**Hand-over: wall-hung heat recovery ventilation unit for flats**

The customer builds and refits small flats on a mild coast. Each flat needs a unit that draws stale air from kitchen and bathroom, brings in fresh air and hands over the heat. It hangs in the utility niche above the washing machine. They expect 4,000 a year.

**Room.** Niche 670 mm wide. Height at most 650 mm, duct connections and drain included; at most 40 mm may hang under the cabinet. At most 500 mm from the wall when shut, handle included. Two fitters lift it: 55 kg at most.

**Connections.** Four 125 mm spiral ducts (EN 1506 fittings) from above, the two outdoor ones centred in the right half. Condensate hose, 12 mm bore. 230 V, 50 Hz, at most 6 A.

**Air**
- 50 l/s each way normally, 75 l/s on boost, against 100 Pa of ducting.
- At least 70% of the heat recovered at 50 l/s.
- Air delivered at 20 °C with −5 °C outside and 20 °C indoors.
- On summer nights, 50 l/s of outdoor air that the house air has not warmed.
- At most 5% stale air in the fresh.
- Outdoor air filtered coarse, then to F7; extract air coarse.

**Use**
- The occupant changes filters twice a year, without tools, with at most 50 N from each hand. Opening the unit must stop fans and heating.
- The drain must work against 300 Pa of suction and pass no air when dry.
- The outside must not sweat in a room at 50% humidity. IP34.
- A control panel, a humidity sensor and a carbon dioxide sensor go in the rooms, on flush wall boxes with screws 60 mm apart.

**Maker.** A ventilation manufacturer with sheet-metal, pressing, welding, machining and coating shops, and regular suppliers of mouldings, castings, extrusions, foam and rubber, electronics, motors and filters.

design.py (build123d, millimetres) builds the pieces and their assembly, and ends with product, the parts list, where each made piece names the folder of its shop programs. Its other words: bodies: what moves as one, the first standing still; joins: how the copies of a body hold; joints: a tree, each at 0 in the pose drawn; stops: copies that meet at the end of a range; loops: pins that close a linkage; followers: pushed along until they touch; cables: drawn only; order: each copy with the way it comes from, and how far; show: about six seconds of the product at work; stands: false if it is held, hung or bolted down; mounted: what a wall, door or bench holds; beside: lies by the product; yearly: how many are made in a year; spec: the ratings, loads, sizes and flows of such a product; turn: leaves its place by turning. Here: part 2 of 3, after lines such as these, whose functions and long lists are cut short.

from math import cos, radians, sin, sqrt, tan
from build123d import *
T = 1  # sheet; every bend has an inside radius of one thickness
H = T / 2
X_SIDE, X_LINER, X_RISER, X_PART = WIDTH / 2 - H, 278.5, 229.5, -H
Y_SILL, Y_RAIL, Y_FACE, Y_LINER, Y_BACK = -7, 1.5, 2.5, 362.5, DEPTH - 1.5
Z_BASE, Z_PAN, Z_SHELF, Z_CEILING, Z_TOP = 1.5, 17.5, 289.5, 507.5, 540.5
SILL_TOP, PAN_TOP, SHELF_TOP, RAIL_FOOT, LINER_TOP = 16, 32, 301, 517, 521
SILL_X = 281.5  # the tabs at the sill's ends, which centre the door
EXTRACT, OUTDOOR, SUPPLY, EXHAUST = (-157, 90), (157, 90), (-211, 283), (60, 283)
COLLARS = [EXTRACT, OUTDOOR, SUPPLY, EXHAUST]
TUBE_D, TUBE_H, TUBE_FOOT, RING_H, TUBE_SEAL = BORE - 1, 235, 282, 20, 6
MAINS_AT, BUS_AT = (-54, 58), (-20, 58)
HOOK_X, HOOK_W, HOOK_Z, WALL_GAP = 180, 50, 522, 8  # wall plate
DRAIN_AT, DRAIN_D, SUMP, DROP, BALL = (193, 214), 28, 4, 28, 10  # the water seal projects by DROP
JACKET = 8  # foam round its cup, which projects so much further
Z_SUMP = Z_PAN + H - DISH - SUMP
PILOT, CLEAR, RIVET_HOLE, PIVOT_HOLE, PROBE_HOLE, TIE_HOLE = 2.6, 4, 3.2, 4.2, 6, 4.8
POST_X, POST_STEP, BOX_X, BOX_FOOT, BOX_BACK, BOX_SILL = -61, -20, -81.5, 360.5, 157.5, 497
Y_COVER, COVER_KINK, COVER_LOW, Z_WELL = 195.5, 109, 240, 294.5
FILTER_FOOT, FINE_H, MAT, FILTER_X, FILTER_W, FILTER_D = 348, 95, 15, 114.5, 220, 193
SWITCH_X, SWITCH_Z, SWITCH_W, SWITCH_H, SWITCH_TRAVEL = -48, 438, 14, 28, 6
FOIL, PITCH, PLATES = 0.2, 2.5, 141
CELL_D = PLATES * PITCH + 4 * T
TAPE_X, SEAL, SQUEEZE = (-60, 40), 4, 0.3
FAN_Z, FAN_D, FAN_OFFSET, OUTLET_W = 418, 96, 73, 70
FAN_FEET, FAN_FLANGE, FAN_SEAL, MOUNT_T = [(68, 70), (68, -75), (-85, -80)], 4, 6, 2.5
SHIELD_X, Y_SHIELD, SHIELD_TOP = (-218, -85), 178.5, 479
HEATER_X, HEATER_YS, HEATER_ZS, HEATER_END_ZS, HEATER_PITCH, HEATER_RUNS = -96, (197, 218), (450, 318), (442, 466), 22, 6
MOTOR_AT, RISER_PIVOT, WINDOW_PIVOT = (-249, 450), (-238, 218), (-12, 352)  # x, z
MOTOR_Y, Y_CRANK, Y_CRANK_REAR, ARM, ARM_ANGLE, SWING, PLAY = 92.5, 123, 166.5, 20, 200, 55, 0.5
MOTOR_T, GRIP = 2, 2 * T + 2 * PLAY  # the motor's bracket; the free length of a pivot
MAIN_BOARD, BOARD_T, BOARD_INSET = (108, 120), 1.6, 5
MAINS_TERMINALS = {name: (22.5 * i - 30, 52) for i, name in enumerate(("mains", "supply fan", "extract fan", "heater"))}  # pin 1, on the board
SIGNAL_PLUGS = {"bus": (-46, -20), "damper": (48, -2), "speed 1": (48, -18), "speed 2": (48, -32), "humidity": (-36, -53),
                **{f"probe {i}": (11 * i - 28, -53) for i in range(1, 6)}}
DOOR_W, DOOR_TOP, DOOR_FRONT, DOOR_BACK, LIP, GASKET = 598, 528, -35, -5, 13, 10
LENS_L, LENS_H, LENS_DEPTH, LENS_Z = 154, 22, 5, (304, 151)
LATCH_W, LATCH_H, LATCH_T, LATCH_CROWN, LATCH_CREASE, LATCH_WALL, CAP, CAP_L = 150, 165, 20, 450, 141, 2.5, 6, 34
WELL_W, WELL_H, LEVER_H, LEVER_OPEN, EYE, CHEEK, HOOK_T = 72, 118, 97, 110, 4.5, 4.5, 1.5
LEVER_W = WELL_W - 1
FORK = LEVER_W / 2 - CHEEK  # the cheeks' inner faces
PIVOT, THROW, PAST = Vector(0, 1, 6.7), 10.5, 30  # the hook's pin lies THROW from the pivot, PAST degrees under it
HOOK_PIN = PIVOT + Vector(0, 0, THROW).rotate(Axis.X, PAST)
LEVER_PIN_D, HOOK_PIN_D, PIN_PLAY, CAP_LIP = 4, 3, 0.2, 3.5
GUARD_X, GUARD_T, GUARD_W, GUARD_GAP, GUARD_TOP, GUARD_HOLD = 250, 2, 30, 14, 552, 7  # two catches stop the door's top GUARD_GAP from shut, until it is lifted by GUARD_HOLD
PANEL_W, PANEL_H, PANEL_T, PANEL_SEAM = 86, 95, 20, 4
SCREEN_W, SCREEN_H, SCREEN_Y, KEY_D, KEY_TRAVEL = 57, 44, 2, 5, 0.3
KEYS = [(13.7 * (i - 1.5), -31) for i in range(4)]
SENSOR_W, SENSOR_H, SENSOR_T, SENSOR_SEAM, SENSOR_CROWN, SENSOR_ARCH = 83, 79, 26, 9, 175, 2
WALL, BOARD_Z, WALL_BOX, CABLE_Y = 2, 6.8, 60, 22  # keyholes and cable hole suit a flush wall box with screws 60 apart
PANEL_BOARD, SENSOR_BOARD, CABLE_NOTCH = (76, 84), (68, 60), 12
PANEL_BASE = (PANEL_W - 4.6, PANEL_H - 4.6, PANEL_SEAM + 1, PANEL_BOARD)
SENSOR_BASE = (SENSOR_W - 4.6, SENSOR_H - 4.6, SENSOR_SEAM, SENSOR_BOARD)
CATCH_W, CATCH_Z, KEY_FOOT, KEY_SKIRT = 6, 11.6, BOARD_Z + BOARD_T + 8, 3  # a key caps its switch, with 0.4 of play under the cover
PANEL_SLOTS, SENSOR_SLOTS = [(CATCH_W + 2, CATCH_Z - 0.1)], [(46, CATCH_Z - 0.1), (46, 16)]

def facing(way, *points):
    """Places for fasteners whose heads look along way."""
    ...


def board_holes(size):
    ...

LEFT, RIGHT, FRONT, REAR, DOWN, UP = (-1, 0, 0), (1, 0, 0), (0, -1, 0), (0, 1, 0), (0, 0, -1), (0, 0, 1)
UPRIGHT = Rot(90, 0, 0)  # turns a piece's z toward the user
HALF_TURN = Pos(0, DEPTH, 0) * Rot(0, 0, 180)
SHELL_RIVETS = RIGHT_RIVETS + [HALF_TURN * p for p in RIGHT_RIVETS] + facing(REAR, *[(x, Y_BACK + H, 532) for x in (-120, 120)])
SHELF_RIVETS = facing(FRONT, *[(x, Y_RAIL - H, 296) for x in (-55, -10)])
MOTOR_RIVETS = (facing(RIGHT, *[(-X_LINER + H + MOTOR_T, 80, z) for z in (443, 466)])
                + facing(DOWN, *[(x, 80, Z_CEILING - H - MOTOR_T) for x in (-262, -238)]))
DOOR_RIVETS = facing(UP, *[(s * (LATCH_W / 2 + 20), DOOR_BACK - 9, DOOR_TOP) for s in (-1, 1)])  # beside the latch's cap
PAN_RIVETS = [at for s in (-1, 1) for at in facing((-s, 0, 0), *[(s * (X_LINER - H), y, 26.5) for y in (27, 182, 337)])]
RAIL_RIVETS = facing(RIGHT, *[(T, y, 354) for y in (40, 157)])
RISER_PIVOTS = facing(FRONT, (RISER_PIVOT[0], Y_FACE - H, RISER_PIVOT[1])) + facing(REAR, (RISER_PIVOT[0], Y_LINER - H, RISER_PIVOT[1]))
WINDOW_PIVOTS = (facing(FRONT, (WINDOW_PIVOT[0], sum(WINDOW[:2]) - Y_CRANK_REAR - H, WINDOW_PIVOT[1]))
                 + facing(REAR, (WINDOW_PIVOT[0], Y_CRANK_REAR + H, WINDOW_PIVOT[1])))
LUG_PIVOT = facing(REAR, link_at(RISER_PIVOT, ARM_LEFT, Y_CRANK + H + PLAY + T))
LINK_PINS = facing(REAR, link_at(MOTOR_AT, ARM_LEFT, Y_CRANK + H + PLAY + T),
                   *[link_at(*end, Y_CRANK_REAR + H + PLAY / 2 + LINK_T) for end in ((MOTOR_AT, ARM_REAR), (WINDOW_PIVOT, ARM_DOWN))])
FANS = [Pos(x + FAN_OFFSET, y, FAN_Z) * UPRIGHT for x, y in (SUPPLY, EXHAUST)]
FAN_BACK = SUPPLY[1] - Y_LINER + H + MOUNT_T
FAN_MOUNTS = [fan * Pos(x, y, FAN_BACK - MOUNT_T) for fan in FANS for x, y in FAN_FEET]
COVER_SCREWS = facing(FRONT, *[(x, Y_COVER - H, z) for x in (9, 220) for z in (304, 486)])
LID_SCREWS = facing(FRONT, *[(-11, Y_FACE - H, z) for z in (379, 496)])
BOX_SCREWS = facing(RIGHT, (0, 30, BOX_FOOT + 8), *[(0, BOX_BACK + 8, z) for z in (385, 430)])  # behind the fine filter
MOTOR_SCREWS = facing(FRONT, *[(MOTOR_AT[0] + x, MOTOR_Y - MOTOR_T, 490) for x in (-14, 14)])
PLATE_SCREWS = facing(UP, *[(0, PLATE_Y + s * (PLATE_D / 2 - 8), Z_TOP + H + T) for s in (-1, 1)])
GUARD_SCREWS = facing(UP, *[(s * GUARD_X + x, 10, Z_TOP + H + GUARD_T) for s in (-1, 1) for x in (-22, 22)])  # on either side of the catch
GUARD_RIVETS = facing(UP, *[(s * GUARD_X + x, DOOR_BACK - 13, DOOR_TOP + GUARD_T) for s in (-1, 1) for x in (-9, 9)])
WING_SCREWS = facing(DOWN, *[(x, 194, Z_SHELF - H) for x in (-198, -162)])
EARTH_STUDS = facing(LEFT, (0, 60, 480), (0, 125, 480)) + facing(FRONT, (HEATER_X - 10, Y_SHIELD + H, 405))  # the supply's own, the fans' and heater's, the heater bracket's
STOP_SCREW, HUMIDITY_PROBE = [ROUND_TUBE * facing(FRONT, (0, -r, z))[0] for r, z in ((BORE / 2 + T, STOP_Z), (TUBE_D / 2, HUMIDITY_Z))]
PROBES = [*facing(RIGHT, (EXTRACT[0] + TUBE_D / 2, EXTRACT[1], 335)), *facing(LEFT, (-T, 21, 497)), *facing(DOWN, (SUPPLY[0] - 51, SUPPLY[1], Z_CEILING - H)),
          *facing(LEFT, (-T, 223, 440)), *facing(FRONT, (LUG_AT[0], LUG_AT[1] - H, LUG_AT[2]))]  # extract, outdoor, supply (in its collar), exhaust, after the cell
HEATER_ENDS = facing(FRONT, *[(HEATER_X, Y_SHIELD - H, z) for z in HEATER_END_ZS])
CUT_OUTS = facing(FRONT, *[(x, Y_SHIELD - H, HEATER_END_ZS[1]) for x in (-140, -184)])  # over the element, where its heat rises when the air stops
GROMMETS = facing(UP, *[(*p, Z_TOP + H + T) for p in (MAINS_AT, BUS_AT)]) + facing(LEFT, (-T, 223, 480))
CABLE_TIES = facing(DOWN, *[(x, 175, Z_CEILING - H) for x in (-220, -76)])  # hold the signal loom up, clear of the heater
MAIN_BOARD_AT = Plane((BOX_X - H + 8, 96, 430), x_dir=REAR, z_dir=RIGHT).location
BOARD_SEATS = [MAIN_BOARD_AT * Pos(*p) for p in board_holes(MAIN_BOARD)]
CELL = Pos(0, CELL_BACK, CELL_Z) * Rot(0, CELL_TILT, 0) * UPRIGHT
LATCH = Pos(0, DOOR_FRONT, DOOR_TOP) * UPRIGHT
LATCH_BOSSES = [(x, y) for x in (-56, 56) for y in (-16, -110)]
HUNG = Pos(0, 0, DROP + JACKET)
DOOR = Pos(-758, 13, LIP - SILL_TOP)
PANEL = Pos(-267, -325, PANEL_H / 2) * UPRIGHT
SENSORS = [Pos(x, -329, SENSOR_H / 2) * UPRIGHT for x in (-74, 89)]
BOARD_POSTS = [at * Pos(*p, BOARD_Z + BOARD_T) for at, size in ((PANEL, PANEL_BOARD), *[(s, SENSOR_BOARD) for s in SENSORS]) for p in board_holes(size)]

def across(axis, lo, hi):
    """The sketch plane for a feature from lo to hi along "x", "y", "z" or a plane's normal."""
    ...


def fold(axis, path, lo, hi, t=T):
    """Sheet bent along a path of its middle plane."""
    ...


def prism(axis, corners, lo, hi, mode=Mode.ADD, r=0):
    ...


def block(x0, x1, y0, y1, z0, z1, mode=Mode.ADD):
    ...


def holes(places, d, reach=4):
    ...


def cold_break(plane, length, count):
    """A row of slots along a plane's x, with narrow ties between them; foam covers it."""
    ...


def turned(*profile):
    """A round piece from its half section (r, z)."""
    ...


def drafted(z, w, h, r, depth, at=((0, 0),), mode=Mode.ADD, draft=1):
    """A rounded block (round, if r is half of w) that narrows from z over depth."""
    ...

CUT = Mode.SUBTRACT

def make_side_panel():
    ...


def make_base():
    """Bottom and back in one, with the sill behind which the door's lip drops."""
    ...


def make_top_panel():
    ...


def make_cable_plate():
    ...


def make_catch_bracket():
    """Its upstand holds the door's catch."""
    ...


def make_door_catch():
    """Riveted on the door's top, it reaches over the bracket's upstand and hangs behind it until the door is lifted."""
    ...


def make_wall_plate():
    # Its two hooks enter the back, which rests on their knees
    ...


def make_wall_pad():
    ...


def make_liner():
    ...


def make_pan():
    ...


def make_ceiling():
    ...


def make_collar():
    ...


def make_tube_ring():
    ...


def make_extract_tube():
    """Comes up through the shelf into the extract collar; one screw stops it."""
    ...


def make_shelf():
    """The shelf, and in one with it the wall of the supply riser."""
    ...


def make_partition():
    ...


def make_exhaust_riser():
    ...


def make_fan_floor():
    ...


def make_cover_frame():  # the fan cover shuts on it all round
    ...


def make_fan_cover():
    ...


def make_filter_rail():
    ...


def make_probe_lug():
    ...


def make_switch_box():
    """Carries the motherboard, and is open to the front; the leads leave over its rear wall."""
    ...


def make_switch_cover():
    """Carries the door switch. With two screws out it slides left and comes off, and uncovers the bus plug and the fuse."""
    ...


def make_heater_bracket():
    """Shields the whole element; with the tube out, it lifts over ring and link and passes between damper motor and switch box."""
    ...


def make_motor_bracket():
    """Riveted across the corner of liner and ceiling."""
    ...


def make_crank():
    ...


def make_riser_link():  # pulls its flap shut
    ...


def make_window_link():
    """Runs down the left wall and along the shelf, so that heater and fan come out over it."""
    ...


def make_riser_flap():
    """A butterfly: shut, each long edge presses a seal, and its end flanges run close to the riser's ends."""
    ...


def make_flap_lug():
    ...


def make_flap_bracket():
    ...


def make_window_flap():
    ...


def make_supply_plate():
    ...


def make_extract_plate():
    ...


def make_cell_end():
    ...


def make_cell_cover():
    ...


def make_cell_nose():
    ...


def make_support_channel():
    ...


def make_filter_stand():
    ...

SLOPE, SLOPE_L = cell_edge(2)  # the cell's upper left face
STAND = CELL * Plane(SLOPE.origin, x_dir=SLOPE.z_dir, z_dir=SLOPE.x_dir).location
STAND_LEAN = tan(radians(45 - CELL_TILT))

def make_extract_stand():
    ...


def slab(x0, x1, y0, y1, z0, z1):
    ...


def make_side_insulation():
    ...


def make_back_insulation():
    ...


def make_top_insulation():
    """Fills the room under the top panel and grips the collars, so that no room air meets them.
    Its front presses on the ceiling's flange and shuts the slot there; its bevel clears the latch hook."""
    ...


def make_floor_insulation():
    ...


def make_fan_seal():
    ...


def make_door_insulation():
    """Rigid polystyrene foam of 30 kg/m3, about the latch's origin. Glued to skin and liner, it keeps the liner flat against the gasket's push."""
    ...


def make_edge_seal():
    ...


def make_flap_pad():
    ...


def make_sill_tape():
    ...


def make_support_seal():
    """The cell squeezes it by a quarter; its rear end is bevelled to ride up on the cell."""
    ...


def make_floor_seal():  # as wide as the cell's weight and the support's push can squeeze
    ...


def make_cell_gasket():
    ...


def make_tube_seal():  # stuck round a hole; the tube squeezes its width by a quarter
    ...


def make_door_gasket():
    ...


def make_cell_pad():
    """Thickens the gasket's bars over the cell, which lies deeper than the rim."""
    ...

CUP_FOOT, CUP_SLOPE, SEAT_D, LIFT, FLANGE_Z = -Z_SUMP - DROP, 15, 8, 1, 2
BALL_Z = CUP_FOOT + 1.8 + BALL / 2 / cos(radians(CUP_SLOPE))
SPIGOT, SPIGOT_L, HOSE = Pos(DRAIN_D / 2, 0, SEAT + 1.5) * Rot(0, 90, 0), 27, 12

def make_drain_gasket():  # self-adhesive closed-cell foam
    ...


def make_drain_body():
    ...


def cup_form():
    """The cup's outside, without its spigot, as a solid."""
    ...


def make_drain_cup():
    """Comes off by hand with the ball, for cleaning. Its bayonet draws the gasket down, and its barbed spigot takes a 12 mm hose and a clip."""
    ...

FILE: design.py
def cup_jacket(side):
    """The front (-1) or rear (1) half of the foam round the cup. The halves meet along the spigot and close on the base."""
    top, r, foot = Z_BASE - H - Z_SUMP, DRAIN_D / 2 + 2.5 + JACKET, CUP_FOOT - JACKET
    with BuildPart() as p:
        add(turned((0, top), (r, top), (r, foot), (0, foot)))
        add([cup_form(), SPIGOT * pin(HOSE, SPIGOT_L)], mode=CUT)
        block(-2 * r, 2 * r, 0, -side * 2 * r, foot - 1, top + 1, CUT)
    return p.part


def make_front_jacket():
    return cup_jacket(-1)


def make_rear_jacket():
    return cup_jacket(1)

# Door

def lens(z, inset):
    """The V-edged wheel whose rim is the hollow of a lens."""
    r = (LENS_L / 2) ** 2 / (2 * LENS_DEPTH)
    with BuildPart() as p:
        with BuildSketch(Plane.YZ):
            Polygon((r, 0), (r - 2 * LENS_DEPTH, LENS_H), (r - 2 * LENS_DEPTH, -LENS_H), align=None)
        revolve(axis=Axis.Z, revolution_arc=16)
    return Pos(0, DOOR_FRONT + LENS_DEPTH + inset - r, z) * Rot(0, 0, -8) * p.part


def door_form(inset, back):
    """The skin's outer face moved in by inset, as a solid."""
    with BuildPart() as p:
        with BuildSketch(across("y", DOOR_FRONT + inset, back)), Locations((0, (SILL_TOP + DOOR_TOP) / 2)):
            RectangleRounded(DOOR_W - 2 * inset, DOOR_TOP - SILL_TOP - 2 * inset, 6 - inset)  # round corners
        extrude(amount=back - DOOR_FRONT - inset)
        fillet(p.faces().sort_by(Axis.Y)[0].edges(), 3 - inset)
        add([lens(z, inset) for z in LENS_Z], mode=CUT)
    return p.part


def make_door_skin():
    with BuildPart() as p:
        add(door_form(0, DOOR_BACK - T))
        add(door_form(T, 0), mode=CUT)
        holes([LATCH * Pos(*b) for b in LATCH_BOSSES], CLEAR)
        holes(GUARD_RIVETS, RIVET_HOLE, 6)
        holes(DOOR_RIVETS, RIVET_HOLE)
    return p.part


def make_door_liner():
    """Its lip drops between the sill's tabs with 1 mm of play a side; its side flanges leave a gap for glue."""
    x, y, top, lip, foot = DOOR_W / 2 - T - H - 0.2, DOOR_BACK - H, DOOR_TOP - T - H, SILL_X - H - 1, SILL_TOP - LIP
    half = [(lip - 8, foot), (lip, foot + 8), (lip, SILL_TOP + 6)]
    with BuildPart() as p:
        fold("z", [(-x, y - 16), (-x, y), (x, y), (x, y - 16)], SILL_TOP + 7, top - 6)
        fold("x", [(y, SILL_TOP + 1), (y, top), (y - 16, top)], 6 - x, x - 6)
        prism("y", half + [(-u, v) for u, v in half[::-1]], y - H, y + H, r=3)
        holes(DOOR_RIVETS, RIVET_HOLE)
        holes(GUARD_RIVETS, RIVET_HOLE, 6)
        cold_break(Plane((FILTER_X + 5, y, RAIL_FOOT - 5.5), x_dir=RIGHT, z_dir=FRONT), 270, 3)  # between the outdoor air and the door's top
    return p.part


def crown(z, r, y=0, lean=0):
    """Keeps what lies under a cylinder along y whose top passes through (0, y, z)."""
    with Locations(Pos(0, y, z) * Rot(lean, 0, 0) * Pos(0, 0, -r) * UPRIGHT * Rot(0, 0, 180)):
        Cylinder(r, 600, mode=Mode.INTERSECT)


def surround_form(inset):
    x, low = LATCH_W / 2 - inset, inset - LATCH_H
    with BuildPart() as p:
        with BuildSketch():
            with BuildLine():
                Polyline((x, low + 4), (x, CAP - inset), (-x, CAP - inset), (-x, low + 4))
                ThreePointArc((-x, low + 4), (0, low), (x, low + 4))
            make_face()
        extrude(amount=LATCH_T + 1, taper=1)
        crown(LATCH_T - inset, LATCH_CROWN - inset)
        crown(LATCH_T - inset, LATCH_CROWN - inset, -LATCH_CREASE, 6)
    return p.part


def hook_channel():
    """The room for the hook in the cap, which ends in the lip that the hook rides on."""
    with BuildPart() as p:
        drafted(3, 2 * FORK + 0.6, 8, 0.5, -3 - CAP_L, [(0, CAP)], draft=0.5)
        prism("x", [(0, 4.5 - CAP_L), (2, 3 - CAP_L), (CAP_LIP, 1.5 - CAP_L), (CAP_LIP, -CAP_L), (0, -CAP_L)], -WELL_W, WELL_W, CUT)
    return p.part


def surround_moulding():
    w, x, well = LATCH_WALL, LATCH_W / 2, WELL_W / 2
    cap = [(FORK + 3.5, 0), (FORK + 3.5, CAP - w), (x - w, CAP - w), (x - w, 0), (x, 0), (x, CAP)]
    with BuildPart() as hollow:
        add(surround_form(w))
        drafted(0, WELL_W + 2 * w, 2 * (WELL_H + w), 3, LATCH_T, mode=CUT, draft=-1)
        drafted(0, WELL_W + 2 * CHEEK, 14, 1, LATCH_T, [(0, PIVOT.Y)], CUT, -1)  # bosses for the lever's pins
        drafted(0, 7, 7, 3.5, LATCH_T, LATCH_BOSSES, CUT, -0.5)
    with BuildPart() as p:
        add(surround_form(0))
        add(hollow.part, mode=CUT)
        drafted(2, WELL_W, 2 * WELL_H, 1, LATCH_T, mode=CUT, draft=-1)
        block(-well - 1, well + 1, w, CAP - 0.1, 1, PIVOT.Z - EYE)  # stops the open lever
        with BuildSketch():  # the cap over the door's top
            Polygon(*cap, *[(-u, v) for u, v in cap[::-1]], align=None)
        extrude(amount=-CAP_L, taper=0.5)
        add(hook_channel(), mode=CUT)
        drafted(0, 2.8, 2.8, 1.4, 11.6, LATCH_BOSSES, CUT, 0.5)
    return p.part


def make_latch_surround():
    with BuildPart() as p:
        add(surround_moulding())
        holes(facing(RIGHT, PIVOT), LEVER_PIN_D, LATCH_W)
    return p.part


def lever_form(front):
    top = PIVOT.Y + EYE
    with BuildPart() as p:
        drafted(2, LEVER_W, LEVER_H + top, 1.5, front - 2, [(0, (top - LEVER_H) / 2)], draft=0.5)
        with Locations(Pos(PIVOT) * Rot(LEVER_OPEN - 90, 0, 0) * Pos(0, EYE + 5, 0)):  # this face stops the open lever
            Box(WELL_W, 10, 40, mode=CUT)
    return p.part


def lever_moulding():
    w, h, front, x = LEVER_W, LEVER_H, LATCH_T, LEVER_W / 2 - LATCH_WALL - 0.2
    with BuildPart() as corner:  # what is taken off to round the eyes
        block(-w, w, PIVOT.Y, CAP, 0, PIVOT.Z)
        holes(facing(RIGHT, PIVOT), 2 * EYE, w)
        block(-w, w, PIVOT.Y - 8, PIVOT.Y, 0, PIVOT.Z - EYE)
    with BuildPart() as p:
        add(lever_form(front))
        drafted(2, w - 2 * LATCH_WALL, h - 14 - LATCH_WALL, 1, front - 4, [(0, (LATCH_WALL - h - 14) / 2)], CUT, 0.5)
        drafted(2, 2 * FORK, 40, 1, front - 4, mode=CUT, draft=0.5)
        block(0.2 - FORK, FORK - 0.2, PIVOT.Y - 11, CAP, front - 3, front, CUT)  # room for the hook
        block(-x, x, -h - 1, 5 - h, 0, front - 6, CUT)  # finger room
        block(-w / 2, w / 2, 7 - h, 8.5 - h, front - 0.5, front, CUT)  # grip line
        add(corner.part, mode=CUT)
    return p.part


def make_latch_lever():
    with BuildPart() as p:
        add(lever_moulding())
        holes(facing(RIGHT, PIVOT), LEVER_PIN_D + PIN_PLAY, WELL_W)
        holes(facing(RIGHT, HOOK_PIN), HOOK_PIN_D, WELL_W)
    return p.part


def make_latch_hook():
    """As the lever closes, the dip in its blade climbs the cap's lip and lifts the tooth behind the top rail, 6 mm before the door is shut.
    The last 4 mm squeeze the gasket, with 200 N."""
    t, (_, pin_y, pin_z), r = HOOK_T, HOOK_PIN, 3.2
    x, y, end = FORK - 0.8 - t / 2, CAP - 0.25, DOOR_FRONT - Y_RAIL - H - t / 2
    with BuildPart() as p:
        fold("z", [(-x, pin_y - r), (-x, y), (x, y), (x, pin_y - r)], pin_z - 6, pin_z + r, t)
        prism("x", [(pin_y - r, pin_z - r), (pin_y - r, pin_z - 6), (y - 2 * t, pin_z - 6)], -FORK, FORK, CUT)
        fold("x", [(y, pin_z + r), (y, 8 - CAP_L), (y - 2, 4.5 - CAP_L), (y - 0.55, end), (y + 5, end)], 2 * t - x, x - 2 * t, t)
        holes(facing(RIGHT, HOOK_PIN), HOOK_PIN_D + PIN_PLAY, FORK)
    return p.part


# Control panel and room sensors: the board is screwed to the base, and the cover snaps on and seats round the screws' heads

def case_base(w, h, seam, board):
    seats, y = board_holes(board), h / 2
    with BuildPart() as p:
        drafted(seam, w, h, 3.5, -seam)
        drafted(seam, w - 2 * WALL, h - 2 * WALL, 1.5, WALL - seam, mode=CUT)
        drafted(WALL, 6.4, 6.4, 3.2, BOARD_Z - WALL, seats)
        drafted(BOARD_Z, 2.4, 2.4, 1.2, -BOARD_Z, seats, CUT, 0.6)
        for s in (-1, 1):  # catches
            drafted(seam, CATCH_W + 3, 6, 0.5, WALL - seam, [(0, s * y)], CUT)
            catch = [(y - 1.7, WALL), (y - 0.2, WALL), (y - 0.05, CATCH_Z), (y + 0.85, CATCH_Z), (y + 0.85, CATCH_Z + 0.2), (y - 0.2, CATCH_Z + 2), (y - 1.5, CATCH_Z + 2)]
            prism("x", [(s * u, v) for u, v in catch], -CATCH_W / 2, CATCH_W / 2)
        holes([(0, CABLE_Y)], 12, WALL)  # bus cable
        holes([(s * WALL_BOX / 2, -6) for s in (-1, 1)], 7, WALL)
        with BuildSketch(), Locations(*[(s * WALL_BOX / 2, -3) for s in (-1, 1)]):
            SlotCenterToCenter(6, 3.6, rotation=90)
        extrude(amount=WALL, mode=CUT)
    return p.part

def case_cover(form, board, slots):
    """A shell with four bosses, and slots (length, z) through its upper and lower walls."""
    with BuildPart() as bosses:
        drafted(BOARD_Z + BOARD_T, 8.2, 8.2, 4.1, 20, board_holes(board), draft=-0.5)
        drafted(BOARD_Z + BOARD_T, 5.8, 5.8, 2.9, 20, board_holes(board), CUT, 0.5)
        add(form(WALL / 2) + slab(-PANEL_W, PANEL_W, -PANEL_H, PANEL_H, 0, SENSOR_SEAM), mode=Mode.INTERSECT)
    with BuildPart() as p:
        add(form(0))
        add(form(WALL), mode=CUT)
        add(bosses.part)
        for length, z in slots:
            block(-length / 2, length / 2, -PANEL_H, PANEL_H, z, z + 2, CUT)
    return p.part


def make_panel_base():
    return case_base(*PANEL_BASE)


def panel_form(inset):
    with BuildPart() as p:
        drafted(PANEL_SEAM, PANEL_W - 2 * inset, PANEL_H - 2 * inset, 5 - inset, PANEL_T - PANEL_SEAM - inset)
        fillet(p.faces().sort_by(Axis.Z)[-1].edges(), 3 - inset)
    return p.part


def make_panel_cover():
    with BuildPart() as p:
        add(case_cover(panel_form, PANEL_BOARD, PANEL_SLOTS))
        drafted(PANEL_T - WALL, SCREEN_W, SCREEN_H, 0.5, WALL, [(0, SCREEN_Y)], CUT, -3)
        holes([(*k, PANEL_T) for k in KEYS], KEY_D + 0.4)
    return p.part


def make_key():
    """Pressed on the 3.5 mm stem of its switch, so it stays on the board when the cover comes off."""
    r, low = KEY_D / 2, -KEY_SKIRT
    return turned((0, 3.4), (1.1, 3.4), (1.2, 0), (1.72, 0), (1.72, low), (r + 0.7, low), (r + 0.6, 1.2), (r, 1.2), (r - 0.05, 3.6), (r - 0.9, 4.6), (0, 4.6))


def make_sensor_base():
    with BuildPart() as p:
        add(case_base(*SENSOR_BASE))
        drafted(SENSOR_SEAM, 5, SENSOR_H + 10, 1, -2.5, [(x, 0) for x in (11, 21)], CUT)  # air notches
    return p.part


def sensor_form(inset):
    x, y = SENSOR_W / 2 - inset, SENSOR_H / 2 - inset
    with BuildPart() as p:
        with BuildSketch(Plane.XY.offset(SENSOR_SEAM)) as outline:
            with BuildLine():
                for s in (-1, 1):
                    ThreePointArc((-x, s * (y - SENSOR_ARCH)), (0, s * y), (x, s * (y - SENSOR_ARCH)))
                    Line((s * x, SENSOR_ARCH - y), (s * x, y - SENSOR_ARCH))
            make_face()
            fillet(outline.vertices(), 3.5 - inset)
        extrude(amount=SENSOR_T, taper=1)
        crown(SENSOR_T - inset, SENSOR_CROWN - inset)
    return p.part


def make_sensor_cover():
    return case_cover(sensor_form, SENSOR_BOARD, SENSOR_SLOTS)


def board(size, notch=0):
    with BuildPart() as p:
        block(-size[0] / 2, size[0] / 2, -size[1] / 2, size[1] / 2, 0, BOARD_T)
        holes(board_holes(size), 3.2)
        if notch:
            holes([(0, size[1] / 2)], notch)
    return p.part


def make_motherboard():
    return board(MAIN_BOARD)


def make_panel_board():
    return board(PANEL_BOARD, CABLE_NOTCH)


def make_humidity_board():
    return board(SENSOR_BOARD, CABLE_NOTCH)


def make_co2_board():
    return board(SENSOR_BOARD, CABLE_NOTCH)


# Bought parts

def make_fan_scroll():
    top, left, half = Z_CEILING - H - FAN_SEAL * (1 - SQUEEZE) - FAN_Z, -FAN_OFFSET - OUTLET_W / 2, FAN_D / 2
    spiral = [Vector(r, 0).rotate(Axis.Z, a) for r, a in ((-left, 180), (101, 225), (95, 270), (88, 315), (82, 0), (77, 45), (74, 90))]
    with BuildPart() as p:
        with BuildSketch():
            with BuildLine():
                for i in (0, 2, 4):
                    ThreePointArc(*spiral[i:i + 3])
                Polyline(spiral[-1], (left + OUTLET_W, 66), (left + OUTLET_W, top), (left, top), spiral[0])
            make_face()
        extrude(amount=half, both=True)
        offset(amount=-1, openings=p.faces().sort_by(Axis.Y)[-1], kind=Kind.INTERSECTION)
        holes([(0, 0, half)], 108)
        block(left - FAN_FLANGE, left + OUTLET_W + FAN_FLANGE, top - 1, top, -half - FAN_FLANGE, half + FAN_FLANGE)
        block(left + 1, left + OUTLET_W - 1, top - 1, top, 1 - half, half - 1, CUT)
        add(turned((0, FAN_BACK), (50, FAN_BACK), (50, 1 - half), (30, 1 - half), (30, -10), (0, -10)))
        block(-95, 76, -88, 78, FAN_BACK, FAN_BACK + 2)
        holes([(*f, FAN_BACK) for f in FAN_FEET], 10)
    return p.part

def make_fan_wheel():
    with BuildPart() as p:
        add(turned((30.1, -43), (65, -43), (65, -41), (36, -41), (36, -4), (0, -4), (0, -9.9), (30.1, -9.9)))
        add(turned((55, 41), (65, 41), (65, 43), (55, 43)))
        with PolarLocations(60, 24):
            Box(10, 0.8, 82, rotation=(0, 0, -30))
    return p.part


def make_fan_mount():
    """Slips over a standoff; the washer squeezes its two flanges by a tenth."""
    t = MOUNT_T
    return turned((3.55, -0.3), (6.5, -0.3), (6.5, t), (5.1, t), (5.1, t + 2), (6.5, t + 2), (6.5, 2 * t + 2.3), (3.55, 2 * t + 2.3))


def make_heater():
    """Two layers of 8 mm tube, 1.7 m in all: 2.1 W a cm2."""
    front, rear = [[(HEATER_X - i * HEATER_PITCH, y, z) for i in range(HEATER_RUNS) for z in HEATER_ZS[::(-1) ** i]] for y in HEATER_YS]
    start, end = [[(HEATER_X, Y_SHIELD - H, z), (HEATER_X, y, z)] for y, z in zip(HEATER_YS, HEATER_END_ZS)]
    with BuildPart() as p:
        with BuildLine():
            FilletPolyline(*start, *front[1:], *rear[:0:-1], *end[::-1], radius=10)
        with BuildSketch(Plane(HEATER_ENDS[0])):
            Circle(4)
        sweep()
        with Locations(*HEATER_ENDS):
            add(turned((0, -4), (8, -4), (8, -T), (6, -T), (6, 8), (1.5, 8), (1.5, 17), (0, 17)))
    return p.part


def make_cut_out():
    with BuildPart() as p:
        add(turned((0, -6), (2, -6), (2, 0), (8, 0), (8, 10), (0, 10)))
        for y in (-5, 5):
            block(-3, 3, y - 0.4, y + 0.4, 10, 17)
    return p.part


def make_damper_motor():
    with BuildPart() as p:
        prism("y", [(-25, -15), (25, -15), (25, 55), (-25, 55)], MOTOR_Y, Y_CRANK - 3.5, r=8)
        holes(facing(REAR, (0, Y_CRANK - 3.5, 0)), 12.1, 9)
        holes([Pos(-MOTOR_AT[0], 0, -MOTOR_AT[1]) * s for s in MOTOR_SCREWS], 2.7, 12)
    return p.part


def make_damper_shaft():
    with BuildPart() as p:
        block(-4, 4, Y_CRANK - H, Y_CRANK_REAR + H - 0.1, -4, 4)
        add(facing(REAR, (0, Y_CRANK - H, 0))[0] * pin(12, -11.9))
        holes(facing(REAR, (0, Y_CRANK_REAR, 0)), 4, 10)
    return p.part


def make_door_switch():
    w, h = SWITCH_W / 2, SWITCH_H / 2
    with BuildPart() as p:
        block(-w - 1, w + 1, -h - 1.5, h + 1.5, 0, 1.5)
        block(0.1 - w, w - 0.1, 0.1 - h, h - 0.1, -24, 0)
        for s in (-1, 1):
            prism("x", [(s * (h - 0.1), -T), (s * (h + 0.5), -T), (s * (h - 0.1), -7)], -3, 3)
            for x in (-3.5, 3.5):
                block(x - 0.4, x + 0.4, s * 5, s * 11.3, -32, -24)
        block(-5.05, 5.05, -11.05, 11.05, -4 - SWITCH_TRAVEL, 2, CUT)
    return p.part


def make_switch_plunger():
    return slab(-5, 5, -11, 11, -4, 13)


def make_fine_filter():
    w, d = FILTER_W / 2, FILTER_D / 2
    with BuildPart() as p:
        block(-w, w, -d, d, 0, FINE_H)
        block(2 - w, w - 2, 2 - d, d - 2, 0, FINE_H, CUT)
        pleats = [(2 - w + i * (FILTER_W - 4) / 24, 2 + i % 2 * (FINE_H - 10)) for i in range(25)]
        prism("y", pleats + [(x, z + 6) for x, z in pleats[::-1]], 2 - d, d - 2)
    return p.part


def make_outdoor_filter():
    return slab(0.5 - FILTER_X, FILTER_X - 0.5, FILTER_D / 2 - 190, FILTER_D / 2, 0, MAT)


def make_extract_filter():
    with BuildPart() as p:
        prism("y", [(0, T), (SLOPE_L - T, T), (SLOPE_L - T, T + MAT), (MAT * STAND_LEAN, T + MAT)], 2, CELL_D - 2)
    return p.part


def make_display():
    return slab(-34, 34, SCREEN_Y - 25, SCREEN_Y + 25, -3.5, 0)


def make_key_switch():
    return slab(-3, 3, -3, 3, 0, 3.5) - Pos(0, 0, 3.5) * Cylinder(1.8, 2 * (1 + KEY_TRAVEL))


def pin(d, length):
    return turned((0, 0), (d / 2, 0), (d / 2, length), (0, length))


def knurled_pin(d, length, knurl):
    """About its middle; the knurl swells the end at +z."""
    r, end = d / 2, length / 2
    return turned((0, -end), (r - 0.4, -end), (r, 1 - end), (r, end - knurl - 0.5), (r + 0.02, end - knurl), (r + 0.02, end), (0, end))


def screw(d, length, head, high, tip=0.0):
    """A pan-head screw with its cross recess."""
    with BuildPart() as p:
        add(turned((0, -length), (d / 2 - 0.4 * (tip or 1), -length), (d / 2, (tip or 0.4) - length), (d / 2, 0), (head / 2, 0), (head / 2, high / 2), (head / 3, high), (0, high)))
        for a in (0, 90):
            with Locations((0, 0, high)):
                Box(head / 2, head / 8, high, rotation=(0, 0, a), mode=CUT)
    return p.part


def rivet(d, grip):
    # Those of the shell, door and brackets are blind rivets, and the pivots are set on a gauge so that they turn; all are drawn solid
    r, h = 0.875 * d, 0.6 * d
    with BuildPart() as p:
        add(pin(d, -grip))
        with BuildSketch(Plane.XZ):
            with BuildLine():
                RadiusArc((r, 0), (0, h), -(r * r + h * h) / (2 * h))
                Polyline((0, h), (0, 0), (r, 0))
            make_face()
            mirror(about=Plane.XZ.offset(grip / 2))
        revolve(axis=Axis.Z)
    return p.part


def nut(d, flats, high):
    with BuildPart() as p:
        with BuildSketch():
            RegularPolygon(flats / 2, 6, major_radius=False)
            Circle(d / 2, mode=CUT)
        extrude(amount=high)
    return p.part


def washer(bore, d, t):
    return turned((bore / 2, 0), (d / 2, 0), (d / 2, t), (bore / 2, t))


def gland(d, cable, high):
    r = d / 2
    return turned((cable / 2, -8), (r, -8), (r, 0), (r + 2, 0), (r + 2, high - 4), (r, high), (cable / 2, high))


def probe(hole, flange, d, length):
    """A sensor moulded into its barbed rubber plug."""
    r = hole / 2
    return turned((0, 2), (flange / 2, 2), (flange / 2, 0), (r + 0.1, 0), (r + 0.1, -1.4), (r + 0.7, -1.4), (d / 2, -5), (d / 2, -length), (0, -length))


def make_wing_screw():
    with BuildPart() as p:
        add(turned((0, -8), (2.5, -8), (2.5, 0), (5, 0), (4, 6), (0, 6)))
        prism("y", [(-4, 2), (4, 2), (12, 9), (10, 12), (0, 6), (-10, 12), (-12, 9)], -1, 1)
    return p.part


def make_edge_guard():
    return slab(-76, -6, BOX_BACK - 1.7, BOX_BACK + 1.7, BOX_SILL - 6, BOX_SILL + 1.2) - slab(-80, 0, BOX_BACK - 0.48, BOX_BACK + 0.48, 0, BOX_SILL)


def make_cable_tie():
    """Its split and barbed peg snaps into the ceiling, and its strap is pulled shut round the loom."""
    r = TIE_HOLE / 2
    with BuildPart() as p:
        add(turned((0, 0), (r - 0.05, 0), (r - 0.05, -T), (r + 0.4, -T), (r - 0.8, -5), (0, -5)))
        block(-0.6, 0.6, -2 * r, 2 * r, -5, 0, CUT)
        block(-3, 3, -6, 6, 0, 6)
        block(-3, 3, -5, 5, 1, 5, CUT)
    return p.part


def make_clip():
    return washer(3.2, 7, 0.6) - Pos(3.5, 0, 0) * Box(7, 2.7, 2)


if __name__ == "__main__":
    other_side = Pos(2 * FILTER_X, 0, 0)
    supply_plate, extract_plate, cell_end, cell_cover, cell_nose = make_supply_plate(), make_extract_plate(), make_cell_end(), make_cell_cover(), make_cell_nose()
    side_panel, side_insulation, collar, filter_rail, tube_seal = make_side_panel(), make_side_insulation(), make_collar(), make_filter_rail(), make_tube_seal()
    wall_pad, edge_seal, fan_scroll, fan_wheel, key, key_switch = make_wall_pad(), make_edge_seal(), make_fan_scroll(), make_fan_wheel(), make_key(), make_key_switch()
    sensor_base, sensor_cover, cut_out, wing_screw, clip = make_sensor_base(), make_sensor_cover(), make_cut_out(), make_wing_screw(), make_clip()
    catch_bracket, door_catch, catch_rivet = make_catch_bracket(), make_door_catch(), rivet(3, GUARD_T + 2 * T)
    sheet_screw, board_screw = screw(3.5, 9.5, 6.6, 2.9, 2.8), screw(3, 6, 5.6, 2.4)
    sheet_rivet, long_rivet, pivot_rivet, m4_nut, m12_nut = rivet(3, 2), rivet(3, 3), rivet(4, GRIP), nut(4, 7, 3.2), nut(12, 18, 6)
    link_pin = turned((0, 1.5), (3.5, 1.5), (3.5, 0), (2, 0), (2, -GRIP), (1.6, -GRIP), (1.6, -GRIP - 0.65), (2, -GRIP - 0.65), (2, -5), (0, -5))
    fan_seal, fan_mount, fan_standoff = make_fan_seal(), make_fan_mount(), washer(4, 7.1, 8)
    m4_screw, case_screw, large_washer = screw(4, 8, 8, 3.1), screw(2.9, 6.5, 5.5, 2.4, 2.3), washer(4.3, 12, 1)
    stud, earth_tag, lock_washer, wing_washer = pin(4, 8), washer(4.3, 9, 1), washer(4.3, 8, 0.5), washer(5.3, 10, 0.6)
    clinch_nut = turned((2.5, -0.9), (3.2, -0.9), (3.2, 0), (4.35, 0), (4.35, 2), (2.5, 2))
    grommet = turned((3.5, 1.5), (8, 1.5), (8, 0), (6.1, 0), (6.1, -T), (6.6, -T), (6.1, -3), (3.5, -3))
    standoff, ntc, key_stem, cable_tie = washer(3, 4.2, 8), probe(PROBE_HOLE, 12, 4, 13), pin(3.5, 5.5), make_cable_tie()
    motor, drain = HUNG * Pos(MOTOR_AT[0], 0, MOTOR_AT[1]), HUNG * Pos(*DRAIN_AT, Z_SUMP)
    switch, stack = HUNG * Pos(SWITCH_X, Y_FACE + H, SWITCH_Z) * UPRIGHT, HUNG * Pos(FILTER_X, Y_COVER - H - FILTER_D / 2, FILTER_FOOT)
    shaft_end, turn = motor * facing(REAR, (0, Y_CRANK_REAR + H, 0))[0], Rot(0, 0, 180)
    m4_seats = [*[at * Pos(0, 0, T) for at in EARTH_STUDS], *[at * Pos(0, 0, -T) * Rot(180, 0, 0) for at in CUT_OUTS]]
    assembly = Compound(children=[
        HUNG * make_liner(),  # Liner-1
        HUNG * make_pan(),  # Pan-1
        HUNG * make_ceiling(),  # Ceiling-1
        *[HUNG * Pos(*c, Z_CEILING + H) * collar for c in COLLARS],  # Collar
        HUNG * make_shelf(),  # Shelf-1
        HUNG * make_partition(),  # Partition-1
        HUNG * make_exhaust_riser(),  # Exhaust riser-1
        HUNG * make_fan_floor(),  # Fan floor-1
        HUNG * make_cover_frame(),  # Cover frame-1
        *[HUNG * at * filter_rail for at in (Pos(), other_side * Pos(0, 199, 0) * turn)],  # Filter rail
        HUNG * make_fan_cover(),  # Fan cover-1
        HUNG * make_tube_ring(),  # Tube ring-1
        HUNG * make_extract_tube(),  # Extract tube-1
        *[HUNG * Pos(*EXTRACT, z - H - TUBE_SEAL) * tube_seal for z in (Z_SHELF, Z_CEILING)],  # Tube seal
        HUNG * make_probe_lug(),  # Probe lug-1
        HUNG * make_base(),  # Base-1
        HUNG * make_top_panel(),  # Top panel-1
        *[HUNG * at * side_panel for at in (Pos(), HALF_TURN)],  # Side panel
        HUNG * make_cable_plate(),  # Cable plate-1
        *[HUNG * Pos(x, 0, 0) * catch_bracket for x in (-2 * GUARD_X, 0)],  # Catch bracket
        *[DOOR * Pos(x, 0, 0) * door_catch for x in (-2 * GUARD_X, 0)],  # Door catch
        *[DOOR * at * catch_rivet for at in GUARD_RIVETS],  # Catch rivet
        HUNG * make_wall_plate(),  # Wall plate-1
        *[HUNG * Pos(s * HOOK_X, 0, 0) * wall_pad for s in (-1, 1)],  # Wall pad
        *[HUNG * at * side_insulation for at in (Pos(), HALF_TURN)],  # Side insulation
        HUNG * make_back_insulation(),  # Back insulation-1
        HUNG * make_top_insulation(),  # Top insulation-1
        HUNG * make_floor_insulation(),  # Floor insulation-1
        *[HUNG * Pos(x, 0, z) * edge_seal for x, z in ((H - X_RISER, 162), (X_RISER - H - SEAL, 123), (H - X_LINER, 200), (-X_RISER - H - SEAL, 232))],  # Edge seal
        HUNG * make_floor_seal(),  # Floor seal-1
        HUNG * make_sill_tape(),  # Sill tape-1
        *[HUNG * CELL * Pos(0, 0, 2 * T + i * PITCH) * supply_plate for i in range(0, PLATES, 2)],  # Supply plate
        *[HUNG * CELL * Pos(0, 0, 2 * T + i * PITCH) * extract_plate for i in range(1, PLATES, 2)],  # Extract plate
        *[HUNG * CELL * at * cell_end for at in (Pos(), Pos(0, 0, CELL_D) * Rot(0, 180, 0))],  # Cell end
        *[HUNG * CELL * at * cell_cover for at in (Pos(), turn)],  # Cell cover
        *[HUNG * CELL * at * cell_nose for at in (Pos(), turn)],  # Cell nose
        HUNG * CELL * make_cell_gasket(),  # Cell gasket-1
        HUNG * make_support_channel(),  # Support channel-1
        HUNG * make_support_seal(),  # Support seal-1
        HUNG * STAND * Pos(0, -CELL_D, 0) * make_extract_stand(),  # Extract stand-1
        HUNG * STAND * Pos(0, -CELL_D, 0) * make_extract_filter(),  # Extract filter-1
        stack * make_fine_filter(),  # Fine filter-1
        HUNG * make_filter_stand(),  # Filter stand-1
        stack * Pos(0, 0, FINE_H + T) * make_outdoor_filter(),  # Outdoor filter-1
        *[HUNG * at * fan_scroll for at in FANS],  # Fan scroll
        *[HUNG * at * fan_wheel for at in FANS],  # Fan wheel
        *[HUNG * Pos(*c, Z_CEILING - H) * fan_seal for c in (SUPPLY, EXHAUST)],  # Fan seal
        *[HUNG * at * Pos(0, 0, -T) * fan_standoff for at in FAN_MOUNTS],  # Fan standoff
        *[HUNG * at * fan_mount for at in FAN_MOUNTS],  # Fan mount
        *[HUNG * at * Pos(0, 0, 7) * large_washer for at in FAN_MOUNTS],  # Fan washer
        *[HUNG * at * Pos(0, 0, 8) * m4_screw for at in FAN_MOUNTS],  # Fan screw

        HUNG * make_heater_bracket(),  # Heater bracket-1
        HUNG * make_heater(),  # Heater-1
        HUNG * CUT_OUTS[0] * cut_out,  # Thermostat-1
        HUNG * CUT_OUTS[1] * cut_out,  # Thermal cut-out-1
        HUNG * make_motor_bracket(),  # Motor bracket-1
        motor * make_damper_motor(),  # Damper motor-1
        motor * make_damper_shaft(),  # Damper shaft-1
        motor * make_crank(),  # Crank-1
        HUNG * make_riser_link(),  # Riser link-1
        HUNG * make_window_link(),  # Window link-1
        HUNG * make_riser_flap(),  # Riser flap-1
        HUNG * make_flap_lug(),  # Flap lug-1
        HUNG * make_flap_bracket(),  # Flap bracket-1
        HUNG * make_window_flap(),  # Window flap-1
        HUNG * make_flap_pad(),  # Flap pad-1
        HUNG * make_switch_box(),  # Switch box-1
        HUNG * make_switch_cover(),  # Switch cover-1
        HUNG * make_edge_guard(),  # Edge guard-1
        HUNG * MAIN_BOARD_AT * make_motherboard(),  # Motherboard-1
        switch * make_door_switch(),  # Door switch-1
        switch * make_switch_plunger(),  # Switch plunger-1
        drain * make_drain_gasket(),  # Drain gasket-1
        drain * make_drain_body(),  # Drain body-1
        drain * make_drain_cup(),  # Drain cup-1
        drain * make_front_jacket(),  # Front jacket-1
        drain * make_rear_jacket(),  # Rear jacket-1
        drain * Pos(0, 0, BALL_Z) * Sphere(BALL / 2),  # Float ball-1
        DOOR * make_door_skin(),  # Door skin-1
        DOOR * make_door_liner(),  # Door liner-1
        DOOR * LATCH * make_door_insulation(),  # Door insulation-1
        DOOR * make_door_gasket(),  # Door gasket-1
        DOOR * make_cell_pad(),  # Cell pad-1
        DOOR * LATCH * make_latch_surround(),  # Latch surround-1
        DOOR * LATCH * make_latch_lever(),  # Latch lever-1
        DOOR * LATCH * make_latch_hook(),  # Latch hook-1
        DOOR * LATCH * facing(RIGHT, PIVOT)[0] * knurled_pin(LEVER_PIN_D, LATCH_W - 1, 38),  # Lever pin-1
        DOOR * LATCH * facing(RIGHT, HOOK_PIN)[0] * knurled_pin(HOOK_PIN_D, LEVER_W - 1, 4),  # Hook pin-1
        PANEL * make_panel_base(),  # Panel base-1
        PANEL * make_panel_cover(),  # Panel cover-1
        PANEL * Pos(0, 0, BOARD_Z) * make_panel_board(),  # Panel board-1
        PANEL * Pos(0, 0, PANEL_T - WALL) * make_display(),  # Display-1
        *[PANEL * Pos(*k, KEY_FOOT) * key for k in KEYS],  # Key
        *[PANEL * Pos(*k, BOARD_Z + BOARD_T) * key_switch for k in KEYS],  # Key switch
        *[PANEL * Pos(*k, BOARD_Z + BOARD_T + 2.5) * key_stem for k in KEYS],  # Key stem
        *[at * sensor_base for at in SENSORS],  # Sensor base
        *[at * sensor_cover for at in SENSORS],  # Sensor cover
        SENSORS[0] * Pos(0, 0, BOARD_Z) * make_co2_board(),  # CO2 board-1
        SENSORS[1] * Pos(0, 0, BOARD_Z) * make_humidity_board(),  # Humidity board-1
        *[HUNG * at * ntc for at in PROBES],  # Temperature probe

        HUNG * HUMIDITY_PROBE * probe(12, 23, 9, 30),  # Humidity probe-1
        *[HUNG * at * grommet for at in GROMMETS],  # Grommet
        *[HUNG * at * cable_tie for at in CABLE_TIES],  # Cable tie
        HUNG * Pos(*MAINS_AT, Z_CEILING + H) * gland(16, 8, 25),  # Mains gland-1
        HUNG * Pos(*BUS_AT, Z_CEILING + H) * gland(12, 5, 22),  # Bus gland-1
        HUNG * Pos(*MAINS_AT, Z_CEILING - H - 5) * nut(16, 20, 5),  # Gland nut-1
        *[HUNG * at * m12_nut for at in (Pos(*BUS_AT, Z_CEILING - H - 6), *HEATER_ENDS)],  # Thin nut
        *[HUNG * at * stud for at in EARTH_STUDS],  # Earth stud
        *[HUNG * at * lock_washer for at in m4_seats],  # Lock washer
        *[HUNG * at * Pos(0, 0, 0.5) * earth_tag for at in m4_seats[:3]],  # Earth tag
        *[HUNG * at * Pos(0, 0, z) * m4_nut for at, z in zip(m4_seats, (1.5, 1.5, 1.5, 0.5, 0.5))],  # Nut
        *[HUNG * at * sheet_rivet for at in SHELL_RIVETS + SHELF_RIVETS],  # Rivet
        *[DOOR * at * sheet_rivet for at in DOOR_RIVETS],  # Rivet
        *[HUNG * at * sheet_rivet for at in PAN_RIVETS],  # Rivet
        *[HUNG * at * long_rivet for at in RAIL_RIVETS + MOTOR_RIVETS],  # Long rivet
        *[HUNG * at * pivot_rivet for at in RISER_PIVOTS + WINDOW_PIVOTS + LUG_PIVOT],  # Pivot rivet
        *[HUNG * at * link_pin for at in LINK_PINS],  # Link pin
        *[HUNG * at * Pos(0, 0, -GRIP - 0.62) * clip for at in LINK_PINS],  # Clip
        *[HUNG * at * sheet_screw for at in COVER_SCREWS + LID_SCREWS + MOTOR_SCREWS + PLATE_SCREWS + [STOP_SCREW] + BOX_SCREWS],  # Screw
        *[DOOR * LATCH * facing(DOWN, (*b, -T))[0] * sheet_screw for b in LATCH_BOSSES],  # Screw
        *[HUNG * at * sheet_screw for at in GUARD_SCREWS],  # Screw
        *[HUNG * at * Pos(0, 0, -8) * standoff for at in BOARD_SEATS],  # Standoff
        *[HUNG * at * Pos(0, 0, BOARD_T) * board_screw for at in BOARD_SEATS],  # Board screw
        *[at * case_screw for at in BOARD_POSTS],  # Case screw
        *[HUNG * at * wing_washer for at in WING_SCREWS],  # Wing washer
        *[HUNG * at * Pos(0, 0, 0.6) * wing_screw for at in WING_SCREWS],  # Wing screw
        *[HUNG * Pos(at.position) * Pos(0, 0, 2 * T) * clinch_nut for at in WING_SCREWS],  # Clinch nut
        shaft_end * large_washer,  # Crank washer-1
        shaft_end * Pos(0, 0, 1) * lock_washer,  # Lock washer-6
        shaft_end * Pos(0, 0, 1.5) * m4_screw,  # Crank screw-1
    ])


def made(material, finish, *names, **more):
    return {n: {"folder": n.lower().replace(" ", "_"), "material": material, "finish": finish, **more} for n in names}


def bought(name, finish=None, material=None, grams=None, **more):
    return {k: v for k, v in {"bought": name, "finish": finish, "material": material, "grams": grams, **more}.items() if v}


def copies(name, first, last=None):
    """Name-1 to Name-first, or Name-first to Name-last."""
    return [f"{name}-{i}" for i in (range(first, last + 1) if last else range(1, first + 1))]


def named(name):
    return name if name[0] == "@" or name.rpartition("-")[2].isdigit() else name + "-1"


def put(what, way=FRONT, travel=30):
    """A step of assembly; way is a direction, or a list of moves from the piece's place outward."""
    step = {"put": [named(n) for n in ([what] if isinstance(what, str) else what)]}
    return step | ({"path": way} if isinstance(way, list) else {"from": tuple(way), "travel": travel})


def fasten(name, first, places, travel=12):
    """One step for each way that the fasteners face."""
    ways = {}
    for i, at in enumerate(places, first):
        ways.setdefault(tuple(round(v, 4) + 0.0 for v in Plane(at).z_dir), []).append(f"{name}-{i}")
    return [put(names, way, travel) for way, names in ways.items()]


def group(name, *steps):
    return {"group": name, "steps": list(steps)}


def joined(how, to, *others):
    return [[named(o), named(to), how] for o in others]


def spot(place, *point):
    return [round(v, 3) for v in (place * Pos(*point)).position]


def joint(name, kind, on, at, axis, span=None, **more):
    return {"name": name, "type": kind, "on": on, "moves": name, "at": at, "axis": axis, **({"range": span} if span else {}), **more}


def lead(d, finish, *points, place=HUNG):
    """A cable through points of the cabinet, or of another place."""
    path = [Vector(p) for p in points]
    ways = [(b - a).normalized() for a, b in zip(path[:1] + path, path[1:] + path[-1:])]
    return {"d": d, "finish": f"{finish} rubber", "through": [["frame", spot(place, *p), spot(Rot(*place.orientation), *w)] for p, w in zip(path, ways)]}


def terminal(name, pole):
    """A wire's way from a mains terminal of the motherboard up to the ceiling."""
    x, y = MAINS_TERMINALS[name]
    return [spot(MAIN_BOARD_AT, x - 7.5 * pole, y + rise, 6) for rise in (0, 14)]


def fan_lead(i, angle, way):
    """A cable's way to fan i, and into its motor so many degrees above the side that faces the partition."""
    a = radians(180 - angle if i else angle)
    return [*way[i], *[spot(FANS[i], r * cos(a), r * sin(a), -63) for r in (75, 50)]]


def plug(name):
    """A cable's way from its plug on the motherboard up to the ceiling."""
    x, y = SIGNAL_PLUGS[name]
    return [spot(MAIN_BOARD_AT, *p) for p in ((x, y, 6), (x, y, 44), (x, 44, 46))]


def out_of_box(x):
    return [(x, BOX_BACK - 20, 497), (x, BOX_BACK - 8, 502), (x, BOX_BACK + 10, 502)]


def to_fans(out, z):
    """From the box to each fan; z is the loom's height in the partition's grommet."""
    x, y, centre = GROMMETS[2].position
    return [[*out, (-30, 335, 465 + 4 * z)], [*out, (x - 14, y, centre + 2 * z), (x + 8, y, centre + z), (12, 335, 465 + 4 * z)]]


# Cables leave the switch box over its edge guard, and reach the extract fan's room through a grommet
# They are tied in a mains loom and a signal loom, and the heater's are silicone; here the cores of a loom share its points
MAINS_OUT, SIGNALS_OUT = out_of_box(-62), out_of_box(-25)
MAINS_TO_FANS, SIGNALS_TO_FANS = to_fans(MAINS_OUT, -2), to_fans(SIGNALS_OUT, 2)
OVER_HEATER = [*[at.position + Vector(x, 0, -3) for at in CABLE_TIES for x in (-8, 0, 8)], (-40, 178, 505), *SIGNALS_OUT[::-1]]
BEHIND_TUBE = [(-88, 140, 480), (-88, 160, 504), *OVER_HEATER[3:]]
POLES = [(0, "brown", -3.5), (1, "blue", 3.5)]
INLET, EARTH = (*MAINS_AT, Z_CEILING - 9), "#9ab82e"
TAGS = [[spot(at, 0, r, z) for r, z in ((4, 2), (9, 2.5), (16, 9))] for at in EARTH_STUDS]
TO_HEATER = [*MAINS_OUT, (-78, 166, 492)]
